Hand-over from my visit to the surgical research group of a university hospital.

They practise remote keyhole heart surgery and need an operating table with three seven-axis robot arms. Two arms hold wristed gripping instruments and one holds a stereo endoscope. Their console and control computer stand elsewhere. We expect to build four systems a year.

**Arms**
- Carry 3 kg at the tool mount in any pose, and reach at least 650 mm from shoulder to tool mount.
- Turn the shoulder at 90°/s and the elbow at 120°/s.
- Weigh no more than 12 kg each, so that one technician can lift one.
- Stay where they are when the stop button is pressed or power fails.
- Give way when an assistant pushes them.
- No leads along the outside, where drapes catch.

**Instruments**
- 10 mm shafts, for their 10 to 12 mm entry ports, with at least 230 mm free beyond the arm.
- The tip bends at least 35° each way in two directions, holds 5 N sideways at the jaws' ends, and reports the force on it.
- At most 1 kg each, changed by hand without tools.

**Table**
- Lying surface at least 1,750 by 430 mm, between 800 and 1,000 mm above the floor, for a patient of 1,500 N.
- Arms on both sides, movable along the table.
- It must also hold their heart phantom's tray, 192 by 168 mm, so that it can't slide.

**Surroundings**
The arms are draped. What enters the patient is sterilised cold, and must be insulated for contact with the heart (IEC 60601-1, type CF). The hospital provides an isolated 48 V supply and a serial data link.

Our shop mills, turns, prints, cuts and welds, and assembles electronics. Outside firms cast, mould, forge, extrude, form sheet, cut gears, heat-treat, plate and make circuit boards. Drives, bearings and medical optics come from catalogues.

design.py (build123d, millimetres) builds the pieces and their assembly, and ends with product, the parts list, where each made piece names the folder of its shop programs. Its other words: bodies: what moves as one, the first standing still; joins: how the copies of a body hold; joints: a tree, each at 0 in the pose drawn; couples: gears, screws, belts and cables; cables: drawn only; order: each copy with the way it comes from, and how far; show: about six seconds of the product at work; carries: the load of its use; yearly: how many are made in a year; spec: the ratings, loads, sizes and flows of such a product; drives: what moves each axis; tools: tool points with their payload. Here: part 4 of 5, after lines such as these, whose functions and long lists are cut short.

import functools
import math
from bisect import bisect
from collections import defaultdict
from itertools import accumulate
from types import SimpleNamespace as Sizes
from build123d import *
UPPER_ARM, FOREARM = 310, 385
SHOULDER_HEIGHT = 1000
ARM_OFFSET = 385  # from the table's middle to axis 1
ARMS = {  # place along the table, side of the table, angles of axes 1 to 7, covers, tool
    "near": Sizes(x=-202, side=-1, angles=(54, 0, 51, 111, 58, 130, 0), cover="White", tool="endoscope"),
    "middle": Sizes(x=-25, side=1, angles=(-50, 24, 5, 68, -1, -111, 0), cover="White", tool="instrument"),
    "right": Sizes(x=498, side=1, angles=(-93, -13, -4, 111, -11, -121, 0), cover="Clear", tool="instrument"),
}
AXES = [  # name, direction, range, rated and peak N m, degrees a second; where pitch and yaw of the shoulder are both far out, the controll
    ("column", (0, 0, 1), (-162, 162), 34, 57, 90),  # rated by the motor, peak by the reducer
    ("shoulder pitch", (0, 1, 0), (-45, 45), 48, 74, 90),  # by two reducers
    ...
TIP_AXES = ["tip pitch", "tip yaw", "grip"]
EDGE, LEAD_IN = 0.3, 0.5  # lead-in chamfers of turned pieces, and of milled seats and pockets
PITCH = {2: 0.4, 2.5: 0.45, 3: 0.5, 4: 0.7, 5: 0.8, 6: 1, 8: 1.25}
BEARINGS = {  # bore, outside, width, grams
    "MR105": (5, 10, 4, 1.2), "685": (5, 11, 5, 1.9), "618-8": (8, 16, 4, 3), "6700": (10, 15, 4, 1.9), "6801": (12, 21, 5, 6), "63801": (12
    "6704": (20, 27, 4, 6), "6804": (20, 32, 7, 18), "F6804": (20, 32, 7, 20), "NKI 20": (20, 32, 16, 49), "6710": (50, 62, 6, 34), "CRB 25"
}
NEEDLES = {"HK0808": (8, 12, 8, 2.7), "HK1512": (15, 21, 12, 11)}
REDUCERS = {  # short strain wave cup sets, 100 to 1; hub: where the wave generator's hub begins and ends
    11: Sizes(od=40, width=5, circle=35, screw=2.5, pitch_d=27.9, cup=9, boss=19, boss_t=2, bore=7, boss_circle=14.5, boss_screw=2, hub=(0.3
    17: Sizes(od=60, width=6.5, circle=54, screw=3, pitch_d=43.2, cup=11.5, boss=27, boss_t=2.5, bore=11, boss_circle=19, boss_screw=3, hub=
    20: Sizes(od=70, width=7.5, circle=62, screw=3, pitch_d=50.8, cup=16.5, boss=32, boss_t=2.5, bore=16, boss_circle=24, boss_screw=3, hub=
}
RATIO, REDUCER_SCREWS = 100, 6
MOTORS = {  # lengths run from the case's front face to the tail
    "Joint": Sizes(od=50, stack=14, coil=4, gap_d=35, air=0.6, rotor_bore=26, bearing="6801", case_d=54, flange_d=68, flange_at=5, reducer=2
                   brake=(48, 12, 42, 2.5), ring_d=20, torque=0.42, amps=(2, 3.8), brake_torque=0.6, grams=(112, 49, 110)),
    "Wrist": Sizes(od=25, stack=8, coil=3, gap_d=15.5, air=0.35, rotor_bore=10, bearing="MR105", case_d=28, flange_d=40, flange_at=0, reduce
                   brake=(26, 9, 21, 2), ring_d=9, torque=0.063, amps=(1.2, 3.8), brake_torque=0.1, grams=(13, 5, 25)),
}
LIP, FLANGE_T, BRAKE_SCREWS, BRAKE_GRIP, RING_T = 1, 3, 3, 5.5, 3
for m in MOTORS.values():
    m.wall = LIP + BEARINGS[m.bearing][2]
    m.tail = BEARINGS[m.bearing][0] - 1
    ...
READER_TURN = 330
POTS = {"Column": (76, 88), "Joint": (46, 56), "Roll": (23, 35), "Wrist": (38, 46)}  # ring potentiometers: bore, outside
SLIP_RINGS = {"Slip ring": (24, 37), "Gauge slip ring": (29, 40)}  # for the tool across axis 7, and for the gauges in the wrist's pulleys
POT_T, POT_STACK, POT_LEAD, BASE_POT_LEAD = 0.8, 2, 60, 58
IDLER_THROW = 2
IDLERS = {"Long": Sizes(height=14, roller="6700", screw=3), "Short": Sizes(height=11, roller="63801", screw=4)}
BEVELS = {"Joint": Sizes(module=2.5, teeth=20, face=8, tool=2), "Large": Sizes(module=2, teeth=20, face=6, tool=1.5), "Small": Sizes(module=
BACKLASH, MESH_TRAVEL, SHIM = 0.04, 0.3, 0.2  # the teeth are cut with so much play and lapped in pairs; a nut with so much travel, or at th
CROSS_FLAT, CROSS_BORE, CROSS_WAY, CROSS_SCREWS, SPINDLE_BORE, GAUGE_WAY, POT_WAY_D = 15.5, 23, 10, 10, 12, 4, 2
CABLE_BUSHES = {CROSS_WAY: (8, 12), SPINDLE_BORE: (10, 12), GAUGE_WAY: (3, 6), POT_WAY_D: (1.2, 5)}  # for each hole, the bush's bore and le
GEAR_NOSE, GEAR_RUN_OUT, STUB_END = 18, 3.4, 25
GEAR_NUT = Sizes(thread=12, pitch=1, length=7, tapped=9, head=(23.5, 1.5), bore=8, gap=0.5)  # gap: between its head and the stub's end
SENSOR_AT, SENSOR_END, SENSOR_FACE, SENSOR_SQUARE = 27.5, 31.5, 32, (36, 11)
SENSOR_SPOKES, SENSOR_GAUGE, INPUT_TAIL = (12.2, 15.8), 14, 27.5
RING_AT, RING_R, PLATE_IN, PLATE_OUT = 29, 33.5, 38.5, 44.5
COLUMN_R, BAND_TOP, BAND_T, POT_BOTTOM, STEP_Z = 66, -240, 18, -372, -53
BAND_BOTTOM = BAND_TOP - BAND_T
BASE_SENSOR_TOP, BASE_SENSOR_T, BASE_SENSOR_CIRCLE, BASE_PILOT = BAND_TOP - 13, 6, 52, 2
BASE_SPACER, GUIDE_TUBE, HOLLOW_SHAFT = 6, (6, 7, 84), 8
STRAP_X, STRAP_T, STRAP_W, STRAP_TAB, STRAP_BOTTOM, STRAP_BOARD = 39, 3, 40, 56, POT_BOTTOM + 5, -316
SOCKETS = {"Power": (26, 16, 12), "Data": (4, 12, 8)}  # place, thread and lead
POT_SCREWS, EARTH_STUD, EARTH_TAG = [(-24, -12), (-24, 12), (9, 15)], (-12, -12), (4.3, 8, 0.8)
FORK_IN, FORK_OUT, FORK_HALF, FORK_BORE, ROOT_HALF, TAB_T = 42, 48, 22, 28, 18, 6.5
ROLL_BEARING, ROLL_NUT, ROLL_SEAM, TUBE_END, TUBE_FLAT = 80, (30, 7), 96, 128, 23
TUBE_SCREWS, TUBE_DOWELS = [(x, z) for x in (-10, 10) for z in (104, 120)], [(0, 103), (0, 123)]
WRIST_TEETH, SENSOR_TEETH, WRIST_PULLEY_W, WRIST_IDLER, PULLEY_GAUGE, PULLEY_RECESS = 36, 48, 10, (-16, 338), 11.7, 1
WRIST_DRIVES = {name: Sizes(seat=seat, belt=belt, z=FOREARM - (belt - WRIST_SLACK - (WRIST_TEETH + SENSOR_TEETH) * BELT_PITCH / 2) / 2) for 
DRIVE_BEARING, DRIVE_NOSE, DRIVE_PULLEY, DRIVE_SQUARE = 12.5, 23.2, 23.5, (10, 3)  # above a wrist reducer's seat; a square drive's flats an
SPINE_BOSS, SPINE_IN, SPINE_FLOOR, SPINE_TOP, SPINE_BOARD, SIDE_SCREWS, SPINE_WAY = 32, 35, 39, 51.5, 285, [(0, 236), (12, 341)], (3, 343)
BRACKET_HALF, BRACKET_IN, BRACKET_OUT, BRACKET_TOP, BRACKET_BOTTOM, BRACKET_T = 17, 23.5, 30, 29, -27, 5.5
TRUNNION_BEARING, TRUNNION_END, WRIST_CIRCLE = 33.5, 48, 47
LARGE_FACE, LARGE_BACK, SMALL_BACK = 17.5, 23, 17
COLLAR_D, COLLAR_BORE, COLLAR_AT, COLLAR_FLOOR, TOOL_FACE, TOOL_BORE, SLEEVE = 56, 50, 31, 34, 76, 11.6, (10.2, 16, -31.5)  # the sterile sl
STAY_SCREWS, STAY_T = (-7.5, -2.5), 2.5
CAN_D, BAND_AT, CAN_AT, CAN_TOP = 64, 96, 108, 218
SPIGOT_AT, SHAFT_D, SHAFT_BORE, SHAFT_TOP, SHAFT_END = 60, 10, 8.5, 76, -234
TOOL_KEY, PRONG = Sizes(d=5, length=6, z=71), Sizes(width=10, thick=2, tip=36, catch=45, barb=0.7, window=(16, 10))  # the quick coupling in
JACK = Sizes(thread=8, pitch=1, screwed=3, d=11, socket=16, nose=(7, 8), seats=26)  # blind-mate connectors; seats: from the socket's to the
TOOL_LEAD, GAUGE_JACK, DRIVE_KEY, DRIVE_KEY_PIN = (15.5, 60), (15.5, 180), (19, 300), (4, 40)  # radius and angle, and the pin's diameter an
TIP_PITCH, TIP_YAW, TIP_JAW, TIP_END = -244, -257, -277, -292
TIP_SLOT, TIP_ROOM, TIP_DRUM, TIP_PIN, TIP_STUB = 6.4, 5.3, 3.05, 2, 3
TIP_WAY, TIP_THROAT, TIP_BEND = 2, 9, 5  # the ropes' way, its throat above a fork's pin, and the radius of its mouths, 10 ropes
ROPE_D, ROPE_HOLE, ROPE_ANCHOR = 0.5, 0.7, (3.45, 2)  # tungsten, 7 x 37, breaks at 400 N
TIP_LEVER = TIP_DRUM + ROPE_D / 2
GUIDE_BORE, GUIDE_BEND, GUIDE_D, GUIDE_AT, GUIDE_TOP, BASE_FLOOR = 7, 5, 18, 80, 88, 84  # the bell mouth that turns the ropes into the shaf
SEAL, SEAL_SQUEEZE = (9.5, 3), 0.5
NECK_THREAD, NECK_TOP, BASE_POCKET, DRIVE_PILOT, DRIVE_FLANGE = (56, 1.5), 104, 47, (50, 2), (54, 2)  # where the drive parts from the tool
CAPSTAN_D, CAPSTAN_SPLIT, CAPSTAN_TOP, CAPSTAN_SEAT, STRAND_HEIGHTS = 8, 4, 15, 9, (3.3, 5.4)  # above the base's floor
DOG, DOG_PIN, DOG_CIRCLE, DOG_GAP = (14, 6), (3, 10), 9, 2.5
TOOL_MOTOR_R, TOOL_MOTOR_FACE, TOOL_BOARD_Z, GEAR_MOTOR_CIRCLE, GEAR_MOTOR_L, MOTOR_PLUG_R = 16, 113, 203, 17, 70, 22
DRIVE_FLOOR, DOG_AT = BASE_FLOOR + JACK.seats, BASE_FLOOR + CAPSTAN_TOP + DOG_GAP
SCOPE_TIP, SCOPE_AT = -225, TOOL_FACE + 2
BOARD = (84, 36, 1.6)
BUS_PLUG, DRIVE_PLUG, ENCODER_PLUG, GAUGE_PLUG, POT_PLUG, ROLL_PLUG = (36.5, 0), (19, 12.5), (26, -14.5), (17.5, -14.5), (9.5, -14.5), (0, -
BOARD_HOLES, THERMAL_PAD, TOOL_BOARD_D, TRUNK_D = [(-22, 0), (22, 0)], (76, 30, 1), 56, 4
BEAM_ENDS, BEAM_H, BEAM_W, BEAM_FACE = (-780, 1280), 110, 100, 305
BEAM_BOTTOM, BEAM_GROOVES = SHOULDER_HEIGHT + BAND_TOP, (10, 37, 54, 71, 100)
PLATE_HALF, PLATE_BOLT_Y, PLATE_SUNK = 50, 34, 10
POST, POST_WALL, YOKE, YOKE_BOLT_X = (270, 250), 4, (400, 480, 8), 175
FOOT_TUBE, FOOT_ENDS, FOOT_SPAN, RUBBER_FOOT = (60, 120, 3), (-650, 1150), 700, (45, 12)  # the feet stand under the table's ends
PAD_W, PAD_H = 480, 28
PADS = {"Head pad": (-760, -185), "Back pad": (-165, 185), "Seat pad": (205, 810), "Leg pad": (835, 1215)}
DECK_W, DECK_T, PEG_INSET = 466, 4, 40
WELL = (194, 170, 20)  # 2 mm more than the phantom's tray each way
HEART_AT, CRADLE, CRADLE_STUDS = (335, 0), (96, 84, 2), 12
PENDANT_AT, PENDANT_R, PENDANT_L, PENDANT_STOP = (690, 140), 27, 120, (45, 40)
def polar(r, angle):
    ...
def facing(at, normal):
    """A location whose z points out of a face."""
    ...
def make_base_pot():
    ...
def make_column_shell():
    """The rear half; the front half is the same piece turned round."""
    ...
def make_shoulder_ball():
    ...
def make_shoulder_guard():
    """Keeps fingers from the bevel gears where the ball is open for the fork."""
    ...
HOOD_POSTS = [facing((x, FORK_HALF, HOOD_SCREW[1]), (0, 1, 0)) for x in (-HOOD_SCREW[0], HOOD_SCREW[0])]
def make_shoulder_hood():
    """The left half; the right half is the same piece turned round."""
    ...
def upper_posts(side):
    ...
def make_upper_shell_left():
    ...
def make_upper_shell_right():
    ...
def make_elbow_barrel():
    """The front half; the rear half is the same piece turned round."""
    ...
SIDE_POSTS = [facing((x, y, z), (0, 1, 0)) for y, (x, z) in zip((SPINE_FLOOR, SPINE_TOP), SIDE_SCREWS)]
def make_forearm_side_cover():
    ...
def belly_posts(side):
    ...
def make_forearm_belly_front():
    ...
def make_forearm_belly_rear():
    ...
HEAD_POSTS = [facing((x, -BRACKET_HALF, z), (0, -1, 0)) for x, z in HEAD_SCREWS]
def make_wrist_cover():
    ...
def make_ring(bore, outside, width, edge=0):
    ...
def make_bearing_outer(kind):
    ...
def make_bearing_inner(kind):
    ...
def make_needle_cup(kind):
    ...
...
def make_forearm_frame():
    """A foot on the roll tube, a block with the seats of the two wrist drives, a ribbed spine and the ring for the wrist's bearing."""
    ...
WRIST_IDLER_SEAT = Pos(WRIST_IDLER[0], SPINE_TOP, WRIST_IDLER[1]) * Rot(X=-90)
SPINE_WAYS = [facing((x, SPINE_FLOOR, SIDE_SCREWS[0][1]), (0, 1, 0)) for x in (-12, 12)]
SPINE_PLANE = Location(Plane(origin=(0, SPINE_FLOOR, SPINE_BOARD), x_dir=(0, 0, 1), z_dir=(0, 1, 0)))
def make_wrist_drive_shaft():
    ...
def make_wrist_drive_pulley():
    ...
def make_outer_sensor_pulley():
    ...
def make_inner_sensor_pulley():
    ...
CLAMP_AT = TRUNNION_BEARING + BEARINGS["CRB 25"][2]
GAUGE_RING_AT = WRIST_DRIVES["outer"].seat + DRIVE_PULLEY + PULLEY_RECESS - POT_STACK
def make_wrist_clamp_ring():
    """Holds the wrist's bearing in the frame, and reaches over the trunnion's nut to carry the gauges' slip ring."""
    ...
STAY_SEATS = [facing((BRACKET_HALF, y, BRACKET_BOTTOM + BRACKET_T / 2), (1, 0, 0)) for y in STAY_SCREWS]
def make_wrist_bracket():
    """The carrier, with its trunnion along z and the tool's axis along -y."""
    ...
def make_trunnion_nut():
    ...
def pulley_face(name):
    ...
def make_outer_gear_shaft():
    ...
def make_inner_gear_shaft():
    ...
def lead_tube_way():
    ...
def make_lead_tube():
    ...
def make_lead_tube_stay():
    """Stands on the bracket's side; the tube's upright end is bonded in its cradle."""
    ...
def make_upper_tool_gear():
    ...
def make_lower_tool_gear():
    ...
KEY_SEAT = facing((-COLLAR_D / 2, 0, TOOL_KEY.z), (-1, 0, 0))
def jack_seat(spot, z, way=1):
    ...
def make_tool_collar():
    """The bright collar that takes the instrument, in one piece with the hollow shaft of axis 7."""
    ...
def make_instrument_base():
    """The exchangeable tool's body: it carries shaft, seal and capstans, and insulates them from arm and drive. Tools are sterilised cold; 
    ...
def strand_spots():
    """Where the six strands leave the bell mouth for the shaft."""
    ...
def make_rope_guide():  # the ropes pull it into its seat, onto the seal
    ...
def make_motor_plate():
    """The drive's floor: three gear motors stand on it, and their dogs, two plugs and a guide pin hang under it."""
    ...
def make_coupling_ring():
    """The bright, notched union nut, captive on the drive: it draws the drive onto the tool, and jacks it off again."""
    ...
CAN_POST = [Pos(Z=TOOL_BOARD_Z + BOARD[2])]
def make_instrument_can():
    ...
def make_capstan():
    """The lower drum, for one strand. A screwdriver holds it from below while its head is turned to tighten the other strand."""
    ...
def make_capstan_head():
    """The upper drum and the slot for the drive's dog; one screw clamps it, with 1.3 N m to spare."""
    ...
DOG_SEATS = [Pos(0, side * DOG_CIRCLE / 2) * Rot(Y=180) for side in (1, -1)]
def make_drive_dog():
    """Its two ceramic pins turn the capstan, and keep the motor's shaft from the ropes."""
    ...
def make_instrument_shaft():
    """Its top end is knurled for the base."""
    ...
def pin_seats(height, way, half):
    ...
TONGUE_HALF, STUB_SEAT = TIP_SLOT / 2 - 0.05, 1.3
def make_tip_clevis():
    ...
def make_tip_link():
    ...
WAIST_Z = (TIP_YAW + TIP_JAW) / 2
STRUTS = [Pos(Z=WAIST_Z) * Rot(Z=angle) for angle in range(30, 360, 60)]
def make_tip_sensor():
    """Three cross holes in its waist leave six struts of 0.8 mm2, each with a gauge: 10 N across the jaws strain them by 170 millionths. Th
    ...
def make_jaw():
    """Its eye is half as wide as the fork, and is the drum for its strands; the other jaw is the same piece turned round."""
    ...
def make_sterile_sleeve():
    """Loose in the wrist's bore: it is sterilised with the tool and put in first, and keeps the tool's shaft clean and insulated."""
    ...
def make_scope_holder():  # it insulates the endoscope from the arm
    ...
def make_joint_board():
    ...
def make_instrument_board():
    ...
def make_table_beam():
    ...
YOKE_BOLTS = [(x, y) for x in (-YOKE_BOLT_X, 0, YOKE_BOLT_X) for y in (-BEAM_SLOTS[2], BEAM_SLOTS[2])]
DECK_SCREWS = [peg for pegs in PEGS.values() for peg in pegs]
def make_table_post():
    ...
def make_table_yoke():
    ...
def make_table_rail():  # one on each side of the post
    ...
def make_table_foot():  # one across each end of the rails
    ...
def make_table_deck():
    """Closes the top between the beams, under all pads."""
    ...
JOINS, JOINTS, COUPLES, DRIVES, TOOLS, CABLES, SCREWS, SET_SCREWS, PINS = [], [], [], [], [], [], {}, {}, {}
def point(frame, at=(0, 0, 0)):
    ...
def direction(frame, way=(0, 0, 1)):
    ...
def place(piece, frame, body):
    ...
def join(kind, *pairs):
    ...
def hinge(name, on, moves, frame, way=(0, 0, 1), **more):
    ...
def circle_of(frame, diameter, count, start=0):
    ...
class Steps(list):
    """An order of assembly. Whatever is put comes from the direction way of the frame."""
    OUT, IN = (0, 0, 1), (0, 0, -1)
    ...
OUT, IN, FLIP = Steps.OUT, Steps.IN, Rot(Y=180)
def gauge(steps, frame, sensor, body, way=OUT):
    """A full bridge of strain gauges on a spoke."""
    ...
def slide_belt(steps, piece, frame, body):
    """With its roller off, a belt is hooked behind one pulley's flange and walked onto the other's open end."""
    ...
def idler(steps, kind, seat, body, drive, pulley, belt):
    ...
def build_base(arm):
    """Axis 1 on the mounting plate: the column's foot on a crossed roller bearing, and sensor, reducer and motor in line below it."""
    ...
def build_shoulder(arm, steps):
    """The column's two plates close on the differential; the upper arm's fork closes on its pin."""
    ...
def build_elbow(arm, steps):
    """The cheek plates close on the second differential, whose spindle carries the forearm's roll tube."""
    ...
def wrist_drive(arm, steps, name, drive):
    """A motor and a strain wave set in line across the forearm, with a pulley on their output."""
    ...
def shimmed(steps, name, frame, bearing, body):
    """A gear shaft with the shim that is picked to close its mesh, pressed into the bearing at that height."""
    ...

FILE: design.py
def wrist_head(arm):
    """The bracket with its two gear shafts, the tool shaft's two gears and the collar."""
    (head, tool), (pitched, rolled), roll = arm.bodies[6:8], arm.frames[6:8], arm.angles[6]
    steps, sideways = Steps(), pitched * Rot(X=-90)
    outer, inner = (f"{arm.name} wrist {name} gear" for name in WRIST_DRIVES)
    frames = [sideways * Rot(Z=180 / BEVELS["Large"].teeth - roll), sideways * Rot(Z=180 / BEVELS["Small"].teeth + roll)]
    bracket = steps.new("Wrist bracket", sideways, head)
    low = steps.bearing("6702", pitched * Pos(Z=BRACKET_BOTTOM + 1.5), head, tool, travel=70)
    large = steps.bearing("6802", sideways * Pos(Z=BRACKET_IN), head, outer, IN)
    outer_shaft = shimmed(steps, "Outer", frames[0], BRACKET_IN, outer)  # a tube backs each ball bearing's inner ring through the seat of the needles, which go in afterwards
    steps.needles("HK1512", sideways * Pos(Z=TRUNNION_END - NEEDLES["HK1512"][2]), head, outer, bracket)
    small = steps.bearing("618-8", sideways * Pos(Z=LARGE_FACE), outer, inner, IN)
    inner_shaft = shimmed(steps, "Inner", frames[1], LARGE_FACE, inner)
    steps.needles("HK0808", sideways * Pos(Z=pulley_face("outer") - NEEDLES["HK0808"][2]), outer, inner, outer_shaft)
    tube = steps.new("Lead tube", pitched, head, (0, -1, 0), 110)
    top = steps.bearing("6704", pitched * Pos(Z=BRACKET_TOP - BEARINGS["6704"][2]), head, tool)
    gears = [steps.put(place(piece, frame, tool), sideways, IN) for piece, frame in (("Upper tool gear", rolled), ("Lower tool gear", rolled * Rot(X=180)))]
    join("glue", steps.new("Lead tube stay", pitched, head, (0, -1, 0), 30), tube)
    steps.screws(2, 6, [pitched * seat * Pos(Z=STAY_T) for seat in STAY_SEATS], head)
    for piece in ("Wrist potentiometer track", "Slip ring stator"):
        join("glue", steps.new(piece, pitched * Pos(Z=BRACKET_TOP), head), bracket)
    shaft = Steps()
    arm.collar = collar = shaft.new("Tool collar", rolled, tool)
    shaft.pin(TOOL_KEY.d, TOOL_KEY.length, rolled * KEY_SEAT * Pos(Z=-0.2), tool, collar)
    shaft.new("Tool socket", rolled * jack_seat(TOOL_LEAD, COLLAR_FLOOR), tool, travel=50)
    for piece in ("Wrist potentiometer wiper", "Slip ring rotor"):
        join("glue", shaft.new(piece, rolled * Pos(Z=COLLAR_AT - POT_T), tool, IN, 70), collar)
    steps.group(f"{tool} collar", shaft, rolled)
    join("glue", steps.new("Wrist potentiometer wiper", sideways * Pos(Z=BRACKET_OUT), head), bracket)
    for rings, housing, journal in (large, bracket, outer_shaft), (small, outer_shaft, inner_shaft), (low, bracket, collar):
        join("press", rings[0], housing, rings[1], journal)
    join("press", top[0], bracket)
    join("glue", top[1], collar, gears[0], collar, gears[1], collar)
    for body, frame, copy, gear, ratio in zip((outer, inner), frames, (outer_shaft, inner_shaft), gears, (-1, 1)):
        hinge(body, head, body, frame, range=sorted(ratio * (limit - roll) for limit in AXES[6][2]))
        COUPLES.append({"follows": body, "drive": arm.joints[6], "ratio": ratio, "between": [copy, gear]})
    return steps, bracket, list(zip((outer, inner), frames, (outer_shaft, inner_shaft)))


def build_forearm(arm, steps):
    forearm, head, rolled = arm.bodies[5], arm.bodies[6], arm.frames[5]
    unit, sideways = Steps(), rolled * Pos(Z=FOREARM) * Rot(X=-90)
    arm.spine = unit.new("Forearm frame", rolled, forearm)
    for mouth in SPINE_WAYS:
        unit.cable_bush(SPINDLE_BORE, rolled * mouth * Pos(Z=1), forearm, arm.spine)
    for mouth in (facing((SPINE_WAY[0], y, SPINE_WAY[1]), (0, way, 0)) for y, way in ((SPINE_IN, -1), (SPINE_TOP, 1))):
        unit.cable_bush(GAUGE_WAY, rolled * mouth * Pos(Z=-1), forearm, arm.spine)
    drives = [wrist_drive(arm, unit, name, drive) for name, drive in WRIST_DRIVES.items()]
    join("glue", unit.new("Wrist potentiometer track", sideways * Pos(Z=SPINE_BOSS - POT_T), forearm, IN), arm.spine)
    rings = unit.bearing("CRB 25", sideways * Pos(Z=TRUNNION_BEARING), forearm, head)
    wrist, bracket, shafts = wrist_head(arm)
    unit.group(f"{head} unit", wrist, sideways, IN)
    unit.new("Trunnion nut", arm.frames[6] * Rot(X=-90) * Pos(Z=CLAMP_AT), head)
    below = unit.new("Wrist clamp ring", sideways * Pos(Z=CLAMP_AT), forearm), forearm, sideways
    unit.screws(2.5, 8, circle_of(sideways * Pos(Z=CLAMP_AT + 2), WRIST_CIRCLE, 4, 45), forearm)
    join("press", rings[0], arm.spine, rings[1], bracket)
    arm.boards.append(unit.board(rolled * SPINE_PLANE, forearm))
    arm.pulleys = [(body, frame) for body, frame, _ in shafts]
    posts = rolled * WRIST_IDLER_SEAT
    for (name, drive), (output, pulley, reducer), (body, frame, shaft) in zip(WRIST_DRIVES.items(), drives, shafts):
        sensing, low = Steps(), drive.seat + DRIVE_PULLEY
        floor = low + PULLEY_RECESS
        join("glue", unit.new("Gauge slip ring stator", below[2] * Pos(Z=floor - POT_STACK), below[1], travel=30), below[0])  # the inner pulley's signals cross the outer pulley
        sensor = sensing.new(f"{name.capitalize()} sensor pulley", frame * Pos(Z=low + WRIST_PULLEY_W) * FLIP, body)
        gauge(sensing, frame * Rot(Z=45) * Pos(PULLEY_GAUGE, 0, floor) * FLIP, sensor, body)
        join("glue", sensing.new("Gauge slip ring rotor", frame * Pos(Z=floor - POT_T), body, IN, 10), sensor)
        unit.group(f"{body} pulley", sensing, frame, travel=40)
        join("glue", sensor, shaft)
        belt = slide_belt(unit, f"{name.capitalize()} wrist belt", rolled * Pos(0, low + WRIST_PULLEY_W / 2, drive.z) * Rot(90, 180, 0), forearm)
        roller = idler(unit, "Short", posts, forearm, output, pulley, belt)
        posts, below = posts * Pos(Z=IDLERS["Short"].height), (sensor, body, frame)
        drive_joint = arm.joints[5] if name == "outer" else body
        COUPLES.extend([{"follows": output, "drive": drive_joint, "between": [pulley, sensor], "belt": belt}, reducer, roller])
    unit.screws(IDLERS["Short"].screw, 35, [posts * Pos(0, -IDLER_THROW)], forearm)
    steps.group(f"{forearm} unit", unit, rolled, (0, 1, 0))
    steps.dowels([rolled * facing((x, TUBE_FLAT + 6, z), (0, 1, 0)) for x, z in TUBE_DOWELS], forearm, arm.tube)
    steps.screws(4, 14, [rolled * facing((x, TUBE_FLAT + 6, z), (0, 1, 0)) for x, z in TUBE_SCREWS], forearm)


def fit_covers(arm, steps):
    upper, forearm, head, (swung, _, rolled, pitched) = arm.bodies[3], arm.bodies[5], arm.bodies[6], arm.frames[3:7]
    for turn in (0, 180):
        steps.cover(f"{arm.cover} shoulder hood", swung * Rot(Z=turn), upper, HOOD_POSTS, (0, 1, 0.6), 55)
    for hand, side in (("left", 1), ("right", -1)):
        steps.cover(f"{arm.cover} upper shell {hand}", swung, upper, upper_posts(side), (0, side, 0), 70)
    for hand, side in (("front", 1), ("rear", -1)):
        steps.cover(f"{arm.cover} forearm belly {hand}", rolled, forearm, belly_posts(side), (side, 0, 0), 45)
    steps.cover(f"{arm.cover} forearm side cover", rolled, forearm, SIDE_POSTS, (0, 1, 0), 50, 6)
    steps.cover(f"{arm.cover} wrist cover", pitched, head, HEAD_POSTS, (0, -1, 0), 60)


def instrument_tip(arm, steps, shaft):
    """Clevis, link, force sensor and jaws, on pins that are welded by laser."""
    tool, at = arm.bodies[7], arm.frames[7]
    link, sensor, jaw = bodies = [f"{arm.name} {name}" for name in ("tip link", "tip sensor", "jaw")]
    forks = [steps.new("Tip clevis", at, tool, IN, 20)]
    join("glue", forks[0], shaft)
    for piece, body, on, height, way in zip(("Tip link", "Tip sensor"), bodies, (tool, link), (TIP_PITCH, TIP_YAW), ((0, 1, 0), (1, 0, 0))):
        forks.append(steps.new(piece, at, body, IN, 20))
        for seat in pin_seats(height, way, SHAFT_D / 2 - TIP_STUB):
            join("weld", steps.new("Tip stub", at * seat, on, travel=10), forks[-2])
    jaws = [steps.new("Jaw", at * Location(Plane(origin=(0, side * 0.025, TIP_JAW), x_dir=(0, 0, -1), z_dir=(0, side, 0))), body, (0, 1, 0), 20) for side, body in ((-1, sensor), (1, jaw))]
    join("weld", steps.new("Tip pin", at * facing((0, -SHAFT_D / 2, TIP_JAW), (0, 1, 0)), sensor, travel=15), forks[2], jaws[0], forks[2])
    for strut in STRUTS:
        join("glue", steps.new("Strut gauge", at * strut, sensor, (1, 0, 0), 5), forks[2])
    steps.append({"put": [potting := place("Gauge potting", at, sensor)], "in_place": "poured"})
    join("glue", potting, forks[2])
    pivots = [at * Pos(Z=TIP_PITCH) * Rot(X=-90), at * Pos(Z=TIP_YAW) * Rot(Y=90), at * Pos(Z=TIP_JAW) * Rot(X=-90)]
    for name, on, body, pivot, span in zip(TIP_AXES, (tool, link, sensor), bodies, pivots, ((-40, 40), (-40, 40), (0, 40))):
        hinge(f"{arm.name} {name}", on, body, pivot, range=list(span))
    return bodies


def instrument(arm):
    """The exchangeable tool, whose ropes are tightened while its base is open; then the drive, with three gear motors that tilt the tip both ways and close the jaw."""
    steps, drive, tool, at = Steps(), Steps(), arm.bodies[7], arm.frames[7]
    base = steps.new("Instrument base", at, tool)
    shaft = steps.new("Instrument shaft", at * Pos(Z=SHAFT_END), tool, IN)
    steps.new("Shaft seal", at * Pos(Z=GUIDE_AT - SEAL[1] + SEAL_SQUEEZE), tool, travel=30)
    join("press", shaft, base, steps.new("Rope guide", at, tool, travel=30), base)
    steps.new("Tool plug", at * jack_seat(TOOL_LEAD, SPIGOT_AT, -1), tool, travel=30)
    plate = drive.new("Motor plate", at, tool)
    drive.pin(*DRIVE_KEY_PIN, at * jack_seat(DRIVE_KEY, TOOL_MOTOR_FACE), tool, plate)
    drive.new("Coupling ring", at, tool, travel=25)
    drive.new("Spacer bolt", at * Pos(Z=TOOL_MOTOR_FACE), tool, travel=20)
    for spot in (TOOL_LEAD, GAUGE_JACK):
        steps.new("Tool socket", at * jack_seat(spot, BASE_FLOOR), tool, travel=30)
        drive.new("Tool plug", at * jack_seat(spot, DRIVE_FLOOR, -1), tool, travel=25)
    for k, (name, body) in enumerate(zip(TIP_AXES, instrument_tip(arm, steps, shaft))):
        joint, winch, axle = f"{arm.name} {name}", f"{arm.name} {name} capstan", at * Rot(Z=120 * k) * Pos(TOOL_MOTOR_R, 0)
        floor, face, coupling = axle * Pos(Z=BASE_FLOOR), axle * Pos(Z=TOOL_MOTOR_FACE), Steps()
        upper = steps.bearing("685", floor * Pos(Z=-BEARINGS["685"][2]), tool, winch)
        capstan = steps.new("Capstan", floor, winch, travel=50)  # a tube backs the upper inner ring from below
        lower = steps.bearing("685", axle * Pos(Z=SPIGOT_AT), tool, winch, IN)  # a flat punch pushes both rings, against an anvil on the capstan
        for outer, inner in (upper, lower):
            join("press", outer, base, inner, capstan)
        steps.new("Capstan head", floor, winch, travel=20)
        steps.screws(3, 8, [floor * Pos(Z=CAPSTAN_SEAT)], winch, 6)
        motor = drive.put([place("Gear motor", face, tool), place("Gear motor shaft", face, winch)], face, travel=30)
        drive.screws(2, 6, circle_of(axle * Pos(Z=DRIVE_FLOOR) * FLIP, GEAR_MOTOR_CIRCLE, 2, 90), tool)
        dog = coupling.new("Drive dog", axle * Pos(Z=DOG_AT), winch)
        for seat in DOG_SEATS:
            join("glue", coupling.new("Dog pin", axle * Pos(Z=DOG_AT + DOG_PIN[1] / 2) * seat, winch, travel=10), dog)
        drive.group(f"{winch} dog", coupling, axle, IN, 20)
        join("glue", dog, motor[1])
        hinge(winch, tool, winch, face)
        reeve(arm, k, winch, body)
        COUPLES.append({"follows": winch, "drive": joint, "ratio": round(2 * TIP_LEVER / (CAPSTAN_D + ROPE_D), 2), "cable": True})
        DRIVES.append({"joint": joint, "by": motor, "rated": 0.3, "peak": 0.48, "speed": 180})  # the peak is 145 N in the rope, and 10 N across the jaws' ends about the pitch axis
    drive.new("Instrument board", at * Pos(Z=TOOL_BOARD_Z + BOARD[2]) * Rot(X=180), tool, IN)
    drive.cover("Instrument can", at, tool, CAN_POST, OUT, 120)
    steps.group(f"{tool} drive", drive, at)
    return steps, base


def endoscope(arm):
    steps, tool, at = Steps(), arm.bodies[7], arm.frames[7]
    join("glue", steps.new("Stereo endoscope", at, tool), holder := steps.new("Scope holder", at, tool, IN, 330))
    steps.new("Tool plug", at * jack_seat(TOOL_LEAD, SPIGOT_AT, -1), tool, travel=30)
    return steps, holder


def build_arm(name, arm, order):
    arm.name, arm.motors, arm.harness, arm.frames = name, [], [], [Pos(arm.x, arm.side * ARM_OFFSET, SHOULDER_HEIGHT)]
    arm.base = arm.frames[0] * Rot(Z=-90 * arm.side)
    arm.bodies = ["table", *(f"{name} {link}" for link in ("column", "shoulder cross", "upper arm", "elbow cross", "forearm", "wrist head", "tool"))]
    arm.joints = [f"{name} {axis[0]}" for axis in AXES]
    for k, ((_, way, (low, high), *_), angle, length) in enumerate(zip(AXES, arm.angles, (0, 0, 0, UPPER_ARM, 0, FOREARM, 0))):
        arm.frames.append(arm.frames[-1] * Pos(Z=length) * Rot(*(angle * v for v in way)))
        angle += 90 * arm.side * (k == 0)  # axis 1 counts from the direction to the table
        hinge(arm.joints[k], arm.bodies[k], arm.bodies[k + 1], arm.frames[-1], way, range=[low - angle, high - angle])
    steps = build_base(arm)
    build_shoulder(arm, steps)
    build_elbow(arm, steps)
    build_forearm(arm, steps)
    fit_covers(arm, steps)
    order.group(f"{name} arm", steps, arm.base, (-1, 0, 0), 200)
    order.screws(8, 16, [arm.base * facing((x, y, BAND_BOTTOM + PLATE_SUNK), IN) for x, y in PLATE_BOLTS], "table", PLATE_SUNK)
    join("rests", order.new("Sterile sleeve", arm.frames[7], arm.bodies[7], travel=120), arm.collar)
    tool, holder = (instrument if arm.tool == "instrument" else endoscope)(arm)
    order.group(f"{name} {arm.tool}", tool, arm.frames[7], travel=380)
    join("snap", holder, arm.collar)
    for k, (joint, motor, (*_, rated, peak, speed)) in enumerate(zip(arm.joints, arm.motors, AXES)):
        DRIVES.append({"joint": joint, "by": motor.by, "rated": rated, "peak": peak, "speed": speed, "brake": True, **({"with": arm.joints[k + 1 if k % 2 else k - 1]} if k else {})})
    for wire in (wire_base, wire_shoulder, wire_elbow, wire_wrist, wire_tool):
        wire(arm)
    TOOLS.append({"on": arm.collar, "at": point(arm.frames[7], (0, 0, TOOL_FACE)), "payload_kg": 3})


def build_table():
    order, middle, top, (wide, high, _) = Steps(), sum(BEAM_ENDS) / 2, BEAM_BOTTOM + BEAM_H, FOOT_TUBE
    post, axis = order.new("Table post", Pos(Z=RUBBER_FOOT[1]), "table"), RUBBER_FOOT[1] + high / 2
    rails = [order.new("Table rail", Pos(FOOT_ENDS[0] + wide / 2, side * (POST[1] + wide) / 2, axis) * Location(Plane.YZ), "table", (side, 0, 0)) for side in (1, -1)]
    join("weld", rails[0], post, rails[1], post, order.new("Table yoke", Pos(Z=BEAM_BOTTOM - YOKE[2]), "table"), post)
    for x in FOOT_ENDS:
        foot = order.new("Table foot", Pos(x, FOOT_SPAN / 2, axis) * Location(Plane.XZ), "table", (math.copysign(1, x), 0, 0))
        join("weld", foot, rails[0], foot, rails[1])
        for pad in order.put([place("Rubber foot", Pos(x, side * (FOOT_SPAN - wide) / 2, 0), "table") for side in (1, -1)], Pos(), IN, 20):
            join("glue", pad, foot)
    for side in (-1, 1):
        frame, unit = Location(Plane(origin=(middle, side * BEAM_FACE, BEAM_BOTTOM), x_dir=(0, -side, 0), z_dir=(-side, 0, 0))), Steps()
        beam = unit.new("Table beam", frame, "table")
        bolts = [(x, y) for x, y in YOKE_BOLTS if y * side > 0] + [(arm.x + y, side * (ARM_OFFSET - x)) for arm in ARMS.values() if arm.side == side for x, y in PLATE_BOLTS]
        nuts = [Pos(x, y, BEAM_BOTTOM + 4) for x, y in bolts] + [Pos(x, y, top - DECK_T - 4) * FLIP for x, y in DECK_SCREWS if y * side > 0]
        unit.put([place("Slot nut", nut, "table") for nut in nuts], Pos(), (-1, 0, 0), 2100)
        order.group(beam.lower(), unit, Pos())
    order.screws(8, 16, [facing((x, y, BEAM_BOTTOM - YOKE[2]), IN) for x, y in YOKE_BOLTS], "table")
    deck = order.new("Table deck", Pos(Z=top - DECK_T), "table")
    order.screws(8, 12, [Pos(x, y, top) for x, y in DECK_SCREWS], "table")
    for name, ends in PADS.items():
        join("rests", order.new(name, Pos(sum(ends) / 2, 0, top), "table"), deck)
    well = Pos(*HEART_AT, top + PAD_H - WELL[2])
    join("rests", cradle := order.new("Heart cradle", well, "table"), "Seat pad-1", order.new("Heart phantom", well * Pos(Z=CRADLE[2] - 2), "table"), cradle)
    lying, pendant = Pos(*PENDANT_AT, top + PAD_H + PENDANT_R - 1) * Rot(Z=205) * Rot(Y=-90), Steps()
    grip = pendant.put([place("Pendant", lying, "table"), place("Pendant cap", lying * FLIP, "table"), place("Stop button", lying * facing((PENDANT_STOP[1], 0, PENDANT_STOP[0]), (1, 0, 0)), "table")])[0]
    order.group("pendant", pendant, Pos())
    join("rests", grip, "Seat pad-1")
    lead(5, "black plastic", end("table", lying * Pos(Z=PENDANT_L)), end("table", facing((900, 620, 2.5), (0, -1, 0))), ("table", Pos(), [(860, 290, 890), (875, 345, 780), (880, 360, 120), (895, 470, 2.5)]), straight=(25, 0))
    return order


def end(body, frame):
    """Where a lead ends; z points out of the terminal."""
    return Sizes(body=body, at=frame)


def plug(board, spot, hand=1):
    return end(board.body, board.at * Pos(hand * spot[0], spot[1], 1))


def lead(d, finish, start, stop, *runs, straight=(5, 7), shift=(0, 0, 0)):
    """A cable from start to stop through runs of (body, frame, points); shift lays it beside others on the same way."""
    stations = [(start.body, start.at.position)] + [(start.body, (start.at * Pos(Z=straight[0])).position)] * bool(straight[0])
    stations += [(body, (frame * Pos(*shift) * Pos(*p)).position) for body, frame, points in runs for p in points]
    stations += [(stop.body, (stop.at * Pos(Z=straight[1])).position)] * bool(straight[1]) + [(stop.body, stop.at.position)]
    chords = [(b - a).normalized() for (_, a), (_, b) in zip(stations, stations[1:])]
    ways = [direction(start.at), *([round(v, 3) for v in (a + b).normalized()] for a, b in zip(chords, chords[1:])), direction(stop.at, IN)]
    CABLES.append({"d": d, "finish": finish, "through": [[body, [round(v, 2) for v in p], way] for (body, p), way in zip(stations, ways)]})


def wire_motor(motor, board, hand, frame, points, drive=(), encoder=(), phases=(), reader=()):
    """Phases and brake to a board's drive plug, and the angle reader to its encoder plug; before and after the points that they share, each kind may have its own."""
    m, outward = motor.sizes, (1, 0, 0)
    for d, finish, seat, spot, way, beside in ((0.7 * m.coil, "orange plastic", facing((m.od / 2 - 1.6, 0, m.lid_at - 1 - m.coil / 2), outward), DRIVE_PLUG, [*phases, *points, *drive], 0),
                                               (1.4, "red plastic", facing((m.brake[0] / 2, 0, m.brake_at + m.brake[1] - 2), outward), DRIVE_PLUG, [*points, *drive], -2.2),
                                               (1.4, "grey plastic", Rot(Z=READER_TURN) * facing((m.ring_d / 2 + 0.18 * m.brake[0], 0.1 * m.brake[0], m.ring_at + 1.5), (1, 1, 0)), ENCODER_PLUG, [*reader, *points, *encoder], 2.2)):
        lead(round(d, 1), finish, end(motor.body, motor.at * seat), plug(board, spot, hand), (motor.body, frame, way), straight=(3.5 * (beside == 0), 0), shift=(0, beside, 0))


def gauge_lead(start, stop, *runs):
    lead(0.6, "blue plastic", start, stop, *runs, straight=(0, 0))


def pot_lead(start, stop, *runs, out=0, shift=(0, 0, 0)):
    lead(1, "blue plastic", start, stop, *runs, straight=(out, 0), shift=shift)


def trunk(arm, start, stop, leaving, runs, arriving):
    """From one board to the next; the runs between them are the harness's way through a joint."""
    lead(TRUNK_D, "black plastic", plug(start, BUS_PLUG), plug(stop, BUS_PLUG, -1), (*runs[0][:2], leaving), *runs, (*runs[-1][:2], arriving), straight=(0, 0))
    arm.harness += runs


def gauge_run(side):
    """From a side gear's gauges over its nut and through the cross's stub."""
    frame, under = side.frame * Rot(Z=45), SENSOR_AT - 0.45
    return end(side.body, frame * facing((SENSOR_GAUGE - 1.5, 0, under), (-1, 0, 0))), (side.body, frame, [(7, 0, under), (4.5, 0, under - 0.1), (2, 0, STUB_END - 0.5), (0.3, 0, 19), (0, 0, 12), (0, 0, 5)])


def pot_end(link, plate_frame):
    return end(link, plate_frame * POT_WAY * Pos(Z=POTS["Joint"][1] / 2 - RING_R))


def wire_base(arm):
    board, column_board, table, column = arm.boards[0], arm.boards[1], ("table", arm.pot), (arm.bodies[1], arm.frames[1])
    sockets = [end("table", arm.pot * Pos(x, 0, STRAP_BOTTOM + STRAP_T + 8)) for x, _, _ in SOCKETS.values()]
    for (x, _, d), y, socket in zip(SOCKETS.values(), (-1, 1), sockets):
        floor = d / 2 - SHOULDER_HEIGHT
        lead(d, "dark grey rubber", end("table", arm.pot * facing((x, 0, STRAP_BOTTOM + STRAP_T - 13), IN)), end("table", arm.base * facing((-260, 15 * y, floor), (1, 0, 0))),
             (*table, [(x, 0, -600), (x - 3, -3, floor + 110)]), ("table", arm.base, [(-110, 15 * y, floor)]), straight=(40, 0))
        lead(3 if y < 0 else 2, "black plastic", socket, plug(board, BUS_PLUG, -1), (*table, [(x + 2, 5 * y, -347), (34, 24 * y, -345), (47, 25 * y, -347), (57, 10 * y, -351)]), straight=(0, 0))
    lead(2, "#9cc020 plastic", sockets[0], end("table", arm.pot * Pos(*EARTH_STUD) * facing((0, EARTH_TAG[1] / 2, STRAP_BOTTOM + STRAP_T + 1), (0, 1, 0.5))),
         (*table, [(20, 4, -347), (4, 10, -350), (-10, 4, -356)]), straight=(0, 0))
    arm.data_socket = sockets[1]
    trunk(arm, board, column_board, [(59, 10, -283), (50, 29, -296), (34, 32, -322), (20, 27, -351), (5, 6, -354)],
          [(*table, [(0, 0, -343), (0, 0, -334), (0, 0, -296)]), (*column, [(0, 0, BASE_SENSOR_TOP), (1, -1, -205), (12, -6, -176)])], [(34, -14, -170), (47, -24, -183), (49, -33, -200)])
    wire_motor(arm.motors[0], board, 1, arm.pot, [(23, -36, -315), (43, -32, -313)], [(56, -20, -303)], [(55, -10, -305), (52, 8, -293)])
    gauge_lead(end(column[0], column[1] * Rot(Z=45) * Pos(19, 0, BASE_SENSOR_TOP + 0.2)), plug(board, GAUGE_PLUG), (*column, [(7, 7, -244), (2.4, 0, BASE_SENSOR_TOP), (2.4, 0, BASE_SENSOR_TOP - 5)]),
               (*table, [(2.4, 0, -296), (2.4, 0, -334), (2.4, 0, -342), (9, 12, -349), (27, 26, -337), (46, 26, -315), (52, 18, -302)]))
    way = [(BASE_POT_LEAD - 5, -235.6), (BASE_POT_LEAD, BAND_TOP - 2), (BASE_POT_LEAD, BAND_BOTTOM + 1), (BASE_POT_LEAD, BAND_BOTTOM - 6)]
    pot_lead(end("table", arm.base * Rot(Z=POT_LEAD) * facing((POTS["Column"][1] / 2, 0, BAND_TOP + FLANGE_T + 0.6), (1, 0, 0))), plug(board, POT_PLUG),
             ("table", arm.base * Rot(Z=POT_LEAD), [(r, 0, z) for r, z in way]), (*table, [(-5, 57, -274), (24, 52, -280), (46, 32, -292), (52, 19, -304)]))


def wire_shoulder(arm):
    board, (column, ball, upper) = arm.boards[1], zip(arm.bodies[1:4], arm.frames[1:4])
    down = [(4, 0, -62), (22, 0, -78), (33, 0, -101), (42, 0, -135), (48, 0, -175)]
    slack = [(14, 8, -172), (-4, 3, -168), (-9, 0, -152), (5, 0, -138), (27, 0, -129)]  # a loop that pays out as the shoulder tilts
    trunk(arm, board, arm.boards[2], [(49, 33, -200), (47, 24, -183), (34, 14, -172)],
          [(*column, [*slack, *down[2::-1]]), (*ball, [(0, 0, -38), (0, 0, -CROSS_FLAT), (0, 0, CROSS_FLAT), (0, 0, 34)]), (*upper, [(0, 0, 66), (0, 0, 79), (-1, 9, 90), (-4, 23, 97), (-7, 29, 108)])], [(-9, 26, 124), (-10, 15, 131)])
    for hand, side in zip((1, -1), arm.shoulder.values()):
        wire_motor(side.motor, board, hand, column[1], [(27, 18 * hand, -147), (43, 15 * hand, -172)], [(47, 18 * hand, -187)], [(49, 20 * hand, -196), (45, 24 * hand - 2, -216)])
        start, stub = gauge_run(side)
        gauge_lead(start, plug(board, GAUGE_PLUG, hand), stub, (*ball, [(0, 3.2 * hand, -3), (0, 3 * hand, -12), (0, 3 * hand, -38)]), (*column, [(x, 3 * hand, z) for x, _, z in down] + [(47, 14 * hand, -213)]))
        pot_lead(pot_end(column[0], side.plate), plug(board, POT_PLUG, hand),
                 (*column, [(22 * hand, 37 * hand, -38), (20 * hand + 4, 35 * hand, -52), (22 + 7 * hand, 28 * hand, -72), (31, 19 * hand, -100), (41, 12 * hand, -135), (49, 8 * hand, -175), (47, 9 * hand, -213)]), out=6)


def wire_elbow(arm):
    board, (upper, barrel, forearm) = arm.boards[2], zip(arm.bodies[3:6], arm.frames[3:6])
    front, rear = [(-14, 27, 221), (-9, 30, 243), (-11, 33, 253), (-15, 36.2, 274), (-22, 33, 281), (-30, 23, 290)], [(-80, 6, 227), (-71, 19, 216), (-64, 27, 212), (-51, 28, 200), (-38, 24, 184)]
    tail = [(5, 20, -32), (0, 7, -31), (0, 0, -GEAR_NOSE)]
    slack = [(3, 20, -35), (-20, 12, -26), (-22, -2, -29), (-11, -8, -34), (-2, -6, -30), (0, 0, -GEAR_NOSE - 1)]  # a loop that pays out as the elbow bends
    onward = [(6, 1, 124), (21, 6, 148), (22, 12, 180), (20, 12, 210), (14, 17, 230), (14, 26, 236), (13, 49, 237)]
    trunk(arm, board, arm.boards[3], [(-30, 19, 206)], [(*upper, front), (*barrel, [*slack, (0, 0, 40), (0, 0, SPINDLE_END)]), (*forearm, onward)], [(5, 52, 244)])
    for hand, side in zip((1, -1), arm.elbow.values()):
        wire_motor(side.motor, board, hand, upper[1], rear, phases=[(-81, 22 * hand, 234)], reader=[(-77, 0, 235)])
        start, stub = gauge_run(side)
        gauge_lead(start, plug(board, GAUGE_PLUG, hand), stub, (*barrel, [(2 * hand, 3 * hand, -8), *((x + 3 * hand, y, z) for x, y, z in tail[::-1])]),
                   (*upper, [(x + hand, y + 1, z) for x, y, z in front[::-1]] + [(-14, 23, 197)]))
    pot_lead(pot_end(upper[0], arm.elbow["left"].plate), plug(board, POT_PLUG), (*upper, [(-8, 37, 258), (-10, 25, 242), (-11, 25, 215), (-13, 23, 195)]), out=8)
    pot_lead(pot_end(upper[0], arm.elbow["right"].plate), plug(board, POT_PLUG, -1), (*upper, [(-51, -36, 289), (-70, -26, 277), (-86.5, -6, 252), *((x, y - 1.5, z) for x, y, z in rear)]), out=8)
    pot_lead(end(forearm[0], forearm[1] * Pos(13, 3, ROLL_POT + POT_STACK)), plug(arm.boards[3], ROLL_PLUG), (*forearm, [(11, 3, 112), *onward[1:], (2, 52, 255), (-12, 51, 278)]), shift=(0, 0, -2.7))


def wire_wrist(arm):
    board, (forearm, head, _) = arm.boards[3], zip(arm.bodies[5:8], arm.frames[5:8])
    rise = [(-28, 15, 209), (-18, 19, 231), (-12, 30, 233), (-12, 42, 236), (-9, 46, 246)]
    for hand, motor, drive, (pulley, frame), first in zip((-1, 1), arm.motors[5:], WRIST_DRIVES.values(), arm.pulleys, ([(-30, 6, 169)], [])):
        wire_motor(motor, board, hand, forearm[1], first + rise, [(6, 53, SPINE_BOARD + 19 * hand - 8)], [(-12, 47, SPINE_BOARD + 26 * hand - 6)])
        under, ring = drive.seat + DRIVE_PULLEY + PULLEY_RECESS - 0.4, SLIP_RINGS["Gauge slip ring"][0] / 2
        gauge_lead(end(pulley, frame * Rot(Z=45) * facing((PULLEY_GAUGE + 1.5, 0, under), (1, 0, 0))), end(pulley, frame * Rot(Z=45) * facing((ring, 0, under), (-1, 0, 0))))
        gauge_lead(end(forearm[0], forearm[1] * facing((-hand, GAUGE_RING_AT + 0.3, FOREARM - SLIP_RINGS["Gauge slip ring"][1] / 2), IN)), plug(board, GAUGE_PLUG, hand),
                   (*forearm, [(-hand - 1, GAUGE_RING_AT, 340), (-4, GAUGE_RING_AT, 326), (-13, 49, SPINE_BOARD + 17.5 * hand + 6)]))
    (pulley, frame), low, high = arm.pulleys[0], GAUGE_RING_AT + POT_STACK - 0.4, pulley_face("outer") + 0.4
    gauge_lead(end(pulley, frame * facing((ring, 0, high), (-1, 0, 0))), end(pulley, frame * facing((ring, 0, low), (-1, 0, 0))), (pulley, frame, [(11.5, 0, high - 2.5), (11.5, 0, low + 2.5)]))
    x, z = SPINE_WAY
    pot_lead(end(forearm[0], forearm[1] * facing((x, SPINE_BOSS + 0.2, FOREARM - 22.5), (0, 0.6, -0.8))), plug(board, POT_PLUG, -1),
             (*forearm, [(x, 33.4, 358), (x, 32.8, 348), (x, SPINE_IN + 1, z - 0.3), (x, 43, z), (x, SPINE_TOP + 1, z - 0.3), (x - 1, 56, z - 6), (-4, 53, 318), (-13, 50, 283)]))
    over, way = [(1, 56, 326), (1.5, 69, 343), (1, 77.5, 361), (-1, 79, 381)], lead_tube_way()
    inside = [way.position_at(along, PositionMode.LENGTH) for along in (0, 2, 8, *range(50, 102, 4), way.length - 3, way.length)]
    pot_lead(end(head[0], head[1] * facing((22.4, -3.4, BRACKET_TOP), IN)), plug(board, POT_PLUG), (*head, inside[::-1]), (*forearm, [*over[::-1], (-11, 51, 303)]), shift=(-0.6, 0, -0.6))
    arm.stator = [end(head[0], head[1] * facing((BRACKET_HALF + 0.9, y, BRACKET_TOP), IN)) for y in (-3.6, -2.2, -0.8)]
    for finish, stop, shift in zip(("black plastic", "yellow plastic"), arm.stator, ((0.6, 0, 0.6), (-0.6, 0, 0.6))):  # the tool's supplies, and its bus
        lead(1.2, finish, plug(board, BUS_PLUG), stop, (*forearm, over), (*head, inside), straight=(0, 0), shift=shift)
    if arm.tool == "endoscope":  # the video pair passes the boards, and runs beside the trunk
        beside = [(body, frame * (Pos(-2.6, -0.3) if body == arm.bodies[3] else Pos(-0.6, -2.2)), points) for body, frame, points in arm.harness]
        lead(1.2, "violet plastic", arm.data_socket, arm.stator[2], *beside, (*forearm, [(6, 52, 250), (1, 54, 300), *over]), (*head, inside), straight=(0, 0), shift=(0.6, 0, -0.6))


def wire_tool(arm):
    """From the slip ring's rotor to the collar's socket, and on from the tool's plug."""
    tool, at, through = arm.bodies[7], arm.frames[7], polar(*TOOL_LEAD)
    below = at * Pos(Z=TOOL_BOARD_Z - 1)
    for finish, beside in [("black plastic", polar(1, 0)), ("yellow plastic", polar(1, 120))] + [("violet plastic", polar(1, 240))] * (arm.tool == "endoscope"):
        def stop(z, way=1):
            return end(tool, at * Pos(beside) * jack_seat(TOOL_LEAD, z, way))
        lead(1.2, finish, stop(COLLAR_AT), stop(COLLAR_FLOOR, -1), straight=(0, 0))
        if arm.tool == "endoscope":
            lead(1.2, finish, stop(SPIGOT_AT), end(tool, at * Rot(Z=TOOL_LEAD[1] + 6 * beside.X) * facing((13, 0, 92), (0.5, 0, -1))), (tool, at, [through + beside + Vector(0, 0, SCOPE_AT)]), straight=(0, 0))
        else:
            lead(1.2, finish, stop(SPIGOT_AT), stop(BASE_FLOOR, -1), straight=(0, 0))
            lead(1.2, finish, stop(DRIVE_FLOOR), end(tool, below * Pos(beside + polar(MOTOR_PLUG_R, TOOL_LEAD[1])) * FLIP), (tool, at, [through + beside + Vector(0, 0, z) for z in (TOOL_MOTOR_FACE + 5, 180)]), straight=(0, 0))
    if arm.tool == "instrument":
        for angle in (0, 120, 240):
            lead(2, "grey plastic", end(tool, at * jack_seat((TOOL_MOTOR_R, angle), TOOL_MOTOR_FACE + GEAR_MOTOR_L)), end(tool, below * jack_seat((MOTOR_PLUG_R, angle), 0, -1)), straight=(0, 0))
        link, sensor, edge = f"{arm.name} tip link", f"{arm.name} tip sensor", JACK.d / 2 - GAUGE_JACK[0]
        lead(ROPE_D, "blue plastic", end(sensor, at * facing((3.7, 1, WAIST_Z), (-1, 0, 0))), end(tool, at * facing((edge, 0, GUIDE_TOP + 4), (1, 0, 0))),
             (sensor, at, [(1.5, 0.4, WAIST_Z + 0.4), (0, 0, WAIST_Z + 2.8), (0, 0, TIP_YAW)]), (link, at, [(0, 0, TIP_PITCH)]), (tool, at, [(0, 0, z) for z in (SHAFT_END, SHAFT_TOP, GUIDE_AT + 1, BASE_FLOOR)]), straight=(0, 0))
        lead(1.2, "blue plastic", end(tool, at * jack_seat(GAUGE_JACK, DRIVE_FLOOR)), end(tool, below * jack_seat((MOTOR_PLUG_R, GAUGE_JACK[1]), 0, -1)), straight=(70, 0))

def reeve(arm, k, winch, body):
    """The two strands from a capstan over the bell mouth, through seal and shaft and the centres of the joints on their way, to the drum of the link that they turn."""
    # Each has a ball behind its drum's flange, and is brazed into its hole in the link; the capstan's head then tightens both to 30 N. Balls and the half turn round the capstan are left out
    at, turned, links, pins = arm.frames[7], arm.frames[7] * Rot(Z=120 * k), [arm.bodies[7], f"{arm.name} tip link", f"{arm.name} tip sensor"], (TIP_PITCH, TIP_YAW, TIP_JAW)
    mouth = [Vector(GUIDE_BORE / 2 + GUIDE_BEND, GUIDE_TOP - GUIDE_BEND) + polar(GUIDE_BEND + ROPE_D / 2 + 0.03, angle) for angle in (90, 110, 135, 160, 180)]
    for n, (hand, height) in enumerate(zip((1, -1), STRAND_HEIGHTS)):
        sealed, spot, out, beside = strand_spots()[2 * k + n], polar(0.7, 60 * k + 180 * n), polar(1, 90 * k + 180 * n), Vector(0, TONGUE_HALF / 2 * (k == 2))
        runs = [(links[0], at, [*(sealed.normalized() * p.X + Vector(0, 0, p.Y) for p in mouth), *(sealed + Vector(0, 0, z) for z in (GUIDE_AT, SHAFT_TOP)), spot + Vector(0, 0, SHAFT_END + 10)])]
        for on, link, pin in zip(links, links[1:k + 1], pins):
            runs += [(on, at, [spot + Vector(0, 0, pin + TIP_THROAT)]), (link, at, [spot + Vector(0, 0, pin)])]
        runs += [(links[k], at, [out * 0.7 + Vector(0, 0, pins[k] + TIP_THROAT), out * 0.9 + beside * 0.15 + Vector(0, 0, pins[k] + TIP_THROAT - 1.7)]),
                 (body, at, [beside + out * p.X + Vector(0, 0, pins[k] + p.Y) for p in (polar(TIP_LEVER + 0.02, 18), polar(TIP_LEVER + 0.02, 0))])]
        past = polar(1, -15 - 15 * n)  # on the jaw, whose holes lie a little round its eye
        anchor = facing(beside + out * TIP_LEVER * past.X + Vector(0, 0, TIP_JAW + TIP_LEVER * past.Y), Vector(0, 0, past.X) - out * past.Y) if k == 2 else Pos(out * ROPE_ANCHOR[0]) * Pos(Z=pins[k] - TIP_ROOM)
        lead(ROPE_D, "grey steel", end(winch, turned * facing((TOOL_MOTOR_R, hand * (CAPSTAN_D + ROPE_D) / 2, BASE_FLOOR + height), (-1, 0, 0))), end(body, at * anchor), *runs, straight=(0, 0))


ORDER = build_table()
for arm_name, arm_sizes in ARMS.items():
    build_arm(arm_name, arm_sizes, ORDER)

# ================================================================ Pieces
SHAPES, PIECES = {}, {}
ALLOY, PLAIN_ALLOY, GEAR_STEEL, STAINLESS = "aluminium 7075-T6", "aluminium 6061-T6", "case-hardening steel 16MnCr5", "stainless steel 303"


def made(name, maker, material, finish, *sizes, folder=None, **more):
    SHAPES[name] = functools.partial(maker, *sizes)
    PIECES[name] = {"folder": folder or name.lower().replace(" ", "_"), "material": material, "finish": finish, **more}


def bought(name, maker, sold_as, *sizes, **more):
    SHAPES[name] = functools.partial(maker, *sizes)
    PIECES[name] = {"bought": sold_as, **more}


def thread(d, begin, end, male=False, pitch=None):
    return {"male": male, "d": d, "pitch": pitch or PITCH[d], "from": list(begin), "to": list(end)}


for name, maker in (("base pot", make_base_pot), ("column shell", make_column_shell), ("shoulder ball", make_shoulder_ball), ("shoulder guard", make_shoulder_guard), ("shoulder hood", make_shoulder_hood),
                    ("upper shell left", make_upper_shell_left), ("upper shell right", make_upper_shell_right), ("elbow throat", make_elbow_throat), ("elbow barrel", make_elbow_barrel),
                    ("forearm belly front", make_forearm_belly_front), ("forearm belly rear", make_forearm_belly_rear), ("forearm side cover", make_forearm_side_cover), ("wrist cover", make_wrist_cover)):
    for cover, finish in (("White", "white plastic"), ("Clear", "clear")):
        made(f"{cover} {name}", functools.cache(maker) if cover == "White" else SHAPES[f"White {name}"], "resin", finish, folder=name.replace(" ", "_"))
made("Instrument can", make_instrument_can, "resin", "white paint")

for name, maker in (("Base clamp ring", make_base_clamp_ring), ("Base housing", make_base_housing), ("Base spacer", make_base_spacer), ("Column foot", make_column_foot),
                    ("Column plate", make_column_plate), ("Cheek plate", make_cheek_plate), ("Reducer lid", make_reducer_lid), ("Motor pulley", make_motor_pulley),
                    ("Fork arm front", make_fork_arm_front), ("Fork arm rear", make_fork_arm_rear), ("Upper arm frame", make_upper_arm_frame), ("Roll tube", make_roll_tube),
                    ("Forearm frame", make_forearm_frame), ("Wrist drive pulley", make_wrist_drive_pulley), ("Outer sensor pulley", make_outer_sensor_pulley),
                    ("Inner sensor pulley", make_inner_sensor_pulley), ("Wrist clamp ring", make_wrist_clamp_ring), ("Base torque sensor", make_base_torque_sensor),
                    ("Lead tube stay", make_lead_tube_stay)):
    made(name, maker, ALLOY, "aluminium")
for name, maker, seat in (("Cross", make_cross, STUB_END), ("Shoulder pin", make_shoulder_pin, FORK_OUT)):
    made(name, maker, ALLOY, "aluminium", threads=[thread(GEAR_NUT.thread, (0, 0, side * (seat - GEAR_NUT.gap)), (0, 0, side * (seat - GEAR_NUT.gap - GEAR_NUT.tapped)), pitch=GEAR_NUT.pitch) for side in (1, -1)])
made("Gear nut", make_gear_nut, STAINLESS, "stainless steel", threads=[thread(GEAR_NUT.thread, (0, 0, -1.5), (0, 0, -GEAR_NUT.length), True, GEAR_NUT.pitch)])
for name, maker in (("Column web", make_column_web), ("Motor plate", make_motor_plate), ("Table deck", make_table_deck)):
    made(name, maker, PLAIN_ALLOY, "aluminium")
made("Wrist bracket", make_wrist_bracket, ALLOY, "aluminium", threads=[thread(25, (0, 0, TRUNNION_BEARING + 9), (0, 0, TRUNNION_END), True, 1)])
made("Trunnion nut", make_trunnion_nut, STAINLESS, "stainless steel", threads=[thread(25, (0, 0, 0), (0, 0, 6), pitch=1)])
made("Elbow spindle", make_elbow_spindle, ALLOY, "aluminium", threads=[thread(20, (0, 0, ROLL_BEARING + 8), (0, 0, SPINDLE_END), True, 1)])
made("Spindle nut", make_spindle_nut, STAINLESS, "stainless steel", threads=[thread(20, (0, 0, 0), (0, 0, 7), pitch=1)])
for name, maker in (("Bevel gear", make_bevel_gear), ("Output gear", make_output_gear), ("Outer gear shaft", make_outer_gear_shaft), ("Inner gear shaft", make_inner_gear_shaft),
                    ("Upper tool gear", make_upper_tool_gear), ("Lower tool gear", make_lower_tool_gear)):
    made(name, maker, GEAR_STEEL, "steel")
for name, maker in (("Torque sensor", make_torque_sensor), ("Input shaft", make_input_shaft), ("Wrist drive shaft", make_wrist_drive_shaft), ("Rope guide", make_rope_guide)):
    made(name, maker, STAINLESS, "stainless steel")
for name, maker in (("Tip clevis", make_tip_clevis), ("Tip link", make_tip_link), ("Tip sensor", make_tip_sensor), ("Jaw", make_jaw)):
    made(name, maker, "stainless steel 316", "stainless steel")
for kind in IDLERS:
    made(f"{kind} idler post", make_idler_post, ALLOY, "aluminium", kind)
made("Tool collar", make_tool_collar, STAINLESS, "polished stainless steel")
made("Mounting plate", make_mounting_plate, PLAIN_ALLOY, "polished aluminium")
made("Base strap", make_base_strap, "aluminium 5052-H32", "aluminium")
for name, maker in (("Guide tube", make_guide_tube), ("Lead tube", make_lead_tube)):
    made(name, maker, "stainless steel 304", "stainless steel")
made("Instrument shaft", make_instrument_shaft, "stainless steel 316", "stainless steel")
made("Instrument base", make_instrument_base, "acetal (POM)", "white plastic", threads=[thread(NECK_THREAD[0], (0, 0, BAND_AT + 2.5), (0, 0, NECK_TOP), True, NECK_THREAD[1])])
made("Scope holder", make_scope_holder, "PPSU", "black plastic")
made("Sterile sleeve", make_sterile_sleeve, "acetal (POM)", "white plastic")
made("Coupling ring", make_coupling_ring, PLAIN_ALLOY, "polished aluminium", threads=[thread(NECK_THREAD[0], (0, 0, BAND_AT + 0.2), (0, 0, NECK_TOP - 0.5), pitch=NECK_THREAD[1])])
for name, maker in (("Capstan", make_capstan), ("Capstan head", make_capstan_head), ("Drive dog", make_drive_dog)):
    made(name, maker, "brass C360", "brass")
made("Joint board", make_joint_board, "FR4", "green")
made("Instrument board", make_instrument_board, "FR4", "green")
made("Table beam", make_table_beam, "aluminium 6063-T6", "aluminium")
for name, maker in (("Table post", make_table_post), ("Table yoke", make_table_yoke), ("Table rail", make_table_rail), ("Table foot", make_table_foot)):
    made(name, maker, "mild steel S235", "light grey paint")

made("Hollow motor shaft", make_motor_shaft, ALLOY, "aluminium", "Joint", HOLLOW_SHAFT)
for kind, m in MOTORS.items():
    made(f"{kind} motor case", make_motor_case, ALLOY, "aluminium", kind)
    made(f"{kind} motor lid", make_motor_lid, ALLOY, "aluminium", kind)
    made(f"{kind} motor shaft", make_motor_shaft, ALLOY if m.bore else STAINLESS, "aluminium" if m.bore else "stainless steel", kind, m.bore)
    motor = f"frameless torque motor {m.od} x {m.stack}, bore {m.rotor_bore}, {m.torque} N m, 48 V, {m.amps[0]} A, {m.amps[1]} A peak"
    bought(f"{kind} motor stator", make_stator, motor, kind, material="laminated silicon steel", finish="copper", grams=m.grams[0])
    bought(f"{kind} motor rotor", make_rotor, motor, kind, material="steel ring with neodymium magnets", finish="nickel", grams=m.grams[1])
    brake = f"spring-applied brake {m.brake_torque} N m, 48 V, bore {m.tail} with flat, {m.brake[0]} x {m.brake[1]}"
    bought(f"{kind} brake", make_brake_body, brake, kind, material="steel", finish="blackened steel", grams=round(0.9 * m.grams[2]))
    bought(f"{kind} brake disc", make_brake_disc, brake, kind, material="steel", finish="steel", grams=round(0.1 * m.grams[2]))
    encoder = f"absolute magnetoresistive encoder ring and reader {m.ring_d}, bore {m.tail}, SSI, 3.3 V"
    bought(f"{kind} motor angle reader", make_angle_reader, encoder, kind, material="glass-epoxy board", finish="black plastic", grams=1)
    bought(f"{kind} motor angle ring", make_ring, encoder, m.tail, m.ring_d, RING_T, material="steel", finish="dark grey steel", grams=round(m.ring_d ** 2 / 85))
for size, r in REDUCERS.items():
    reducer = f"strain wave reducer, short cup component set {size}, {RATIO} to 1, {r.torque} N m"
    for part, maker, grams in zip(("circular spline", "flexspline", "wave generator"), (make_circular_spline, make_flexspline, make_wave_generator), r.grams):
        bought(f"Reducer {size} {part}", maker, reducer, size, material="alloy steel", finish="bright steel", grams=grams)
for kind, (bore, outside, width, grams) in BEARINGS.items():
    build = {"CRB": "crossed roller bearing", "NKI": "needle roller bearing with inner ring", "F68": "flanged ball bearing", "685": "sealed stainless ball bearing"}.get(kind[:3], "thin section ball bearing")
    sold_as = f"BEARING {kind}" if kind in ("6801", "6802", "6804") else f"{build} {kind}, {bore} x {outside} x {width}, greased"
    for ring, maker, share in (("outer", make_bearing_outer, 0.6), ("inner", make_bearing_inner, 0.4)):
        bought(f"Bearing {kind} {ring} ring", maker, sold_as, kind, material="bearing steel", finish="ground steel", grams=round(share * grams, 1))
for kind, (bore, outside, width, grams) in NEEDLES.items():
    for part, maker, share in (("cup", make_needle_cup, 0.55), ("needles", make_needles, 0.45)):
        bought(f"Needle bearing {kind} {part}", maker, f"needle roller bearing in a drawn cup, {bore} x {outside} x {width}", kind, material="bearing steel", finish="bright steel", grams=round(share * grams, 1))
for name, (bore, outside) in SLIP_RINGS.items():
    rating = "8 tracks, 60 V, 1 A, one pair for video" if name == "Slip ring" else "6 gold tracks for gauges, 5 V, 0.1 A"
    for part in ("stator", "rotor"):
        bought(f"{name} {part}", make_ring, f"pancake slip ring {bore} x {outside}, {rating}", bore, outside, POT_T, material="glass-epoxy board", finish="gold", grams=0.8)
for name, bearing, outside in (("Outer", "6802", 17.5), ("Inner", "618-8", 10)):
    bore = BEARINGS[bearing][0]
    bought(f"{name} shim", make_ring, f"shim washer {bore} x {outside} x {SHIM}, sold in steps of 0.02", bore + 0.1, outside, SHIM, material="spring steel", finish="steel", grams=round(bore / 150, 2))
for hole, (bore, length) in CABLE_BUSHES.items():
    bought(f"Cable bush {hole}", make_ring, f"plastic sleeve bush {bore} x {hole} x {length}", bore, hole, length, EDGE, material="PTFE", finish="white plastic", grams=round((hole ** 2 - bore ** 2) * length / 580, 2))
for kind, (bore, outside) in POTS.items():
    for part, finish, rim in (("track", "black plastic", outside), ("wiper", "brass", outside - 2)):
        bought(f"{kind} potentiometer {part}", make_ring, f"hollow-shaft film potentiometer {bore} x {outside}, 10 kohm, 350 degrees, without stops", bore, rim, POT_T, material="glass-epoxy board", finish=finish, grams=round(outside / 40, 1))
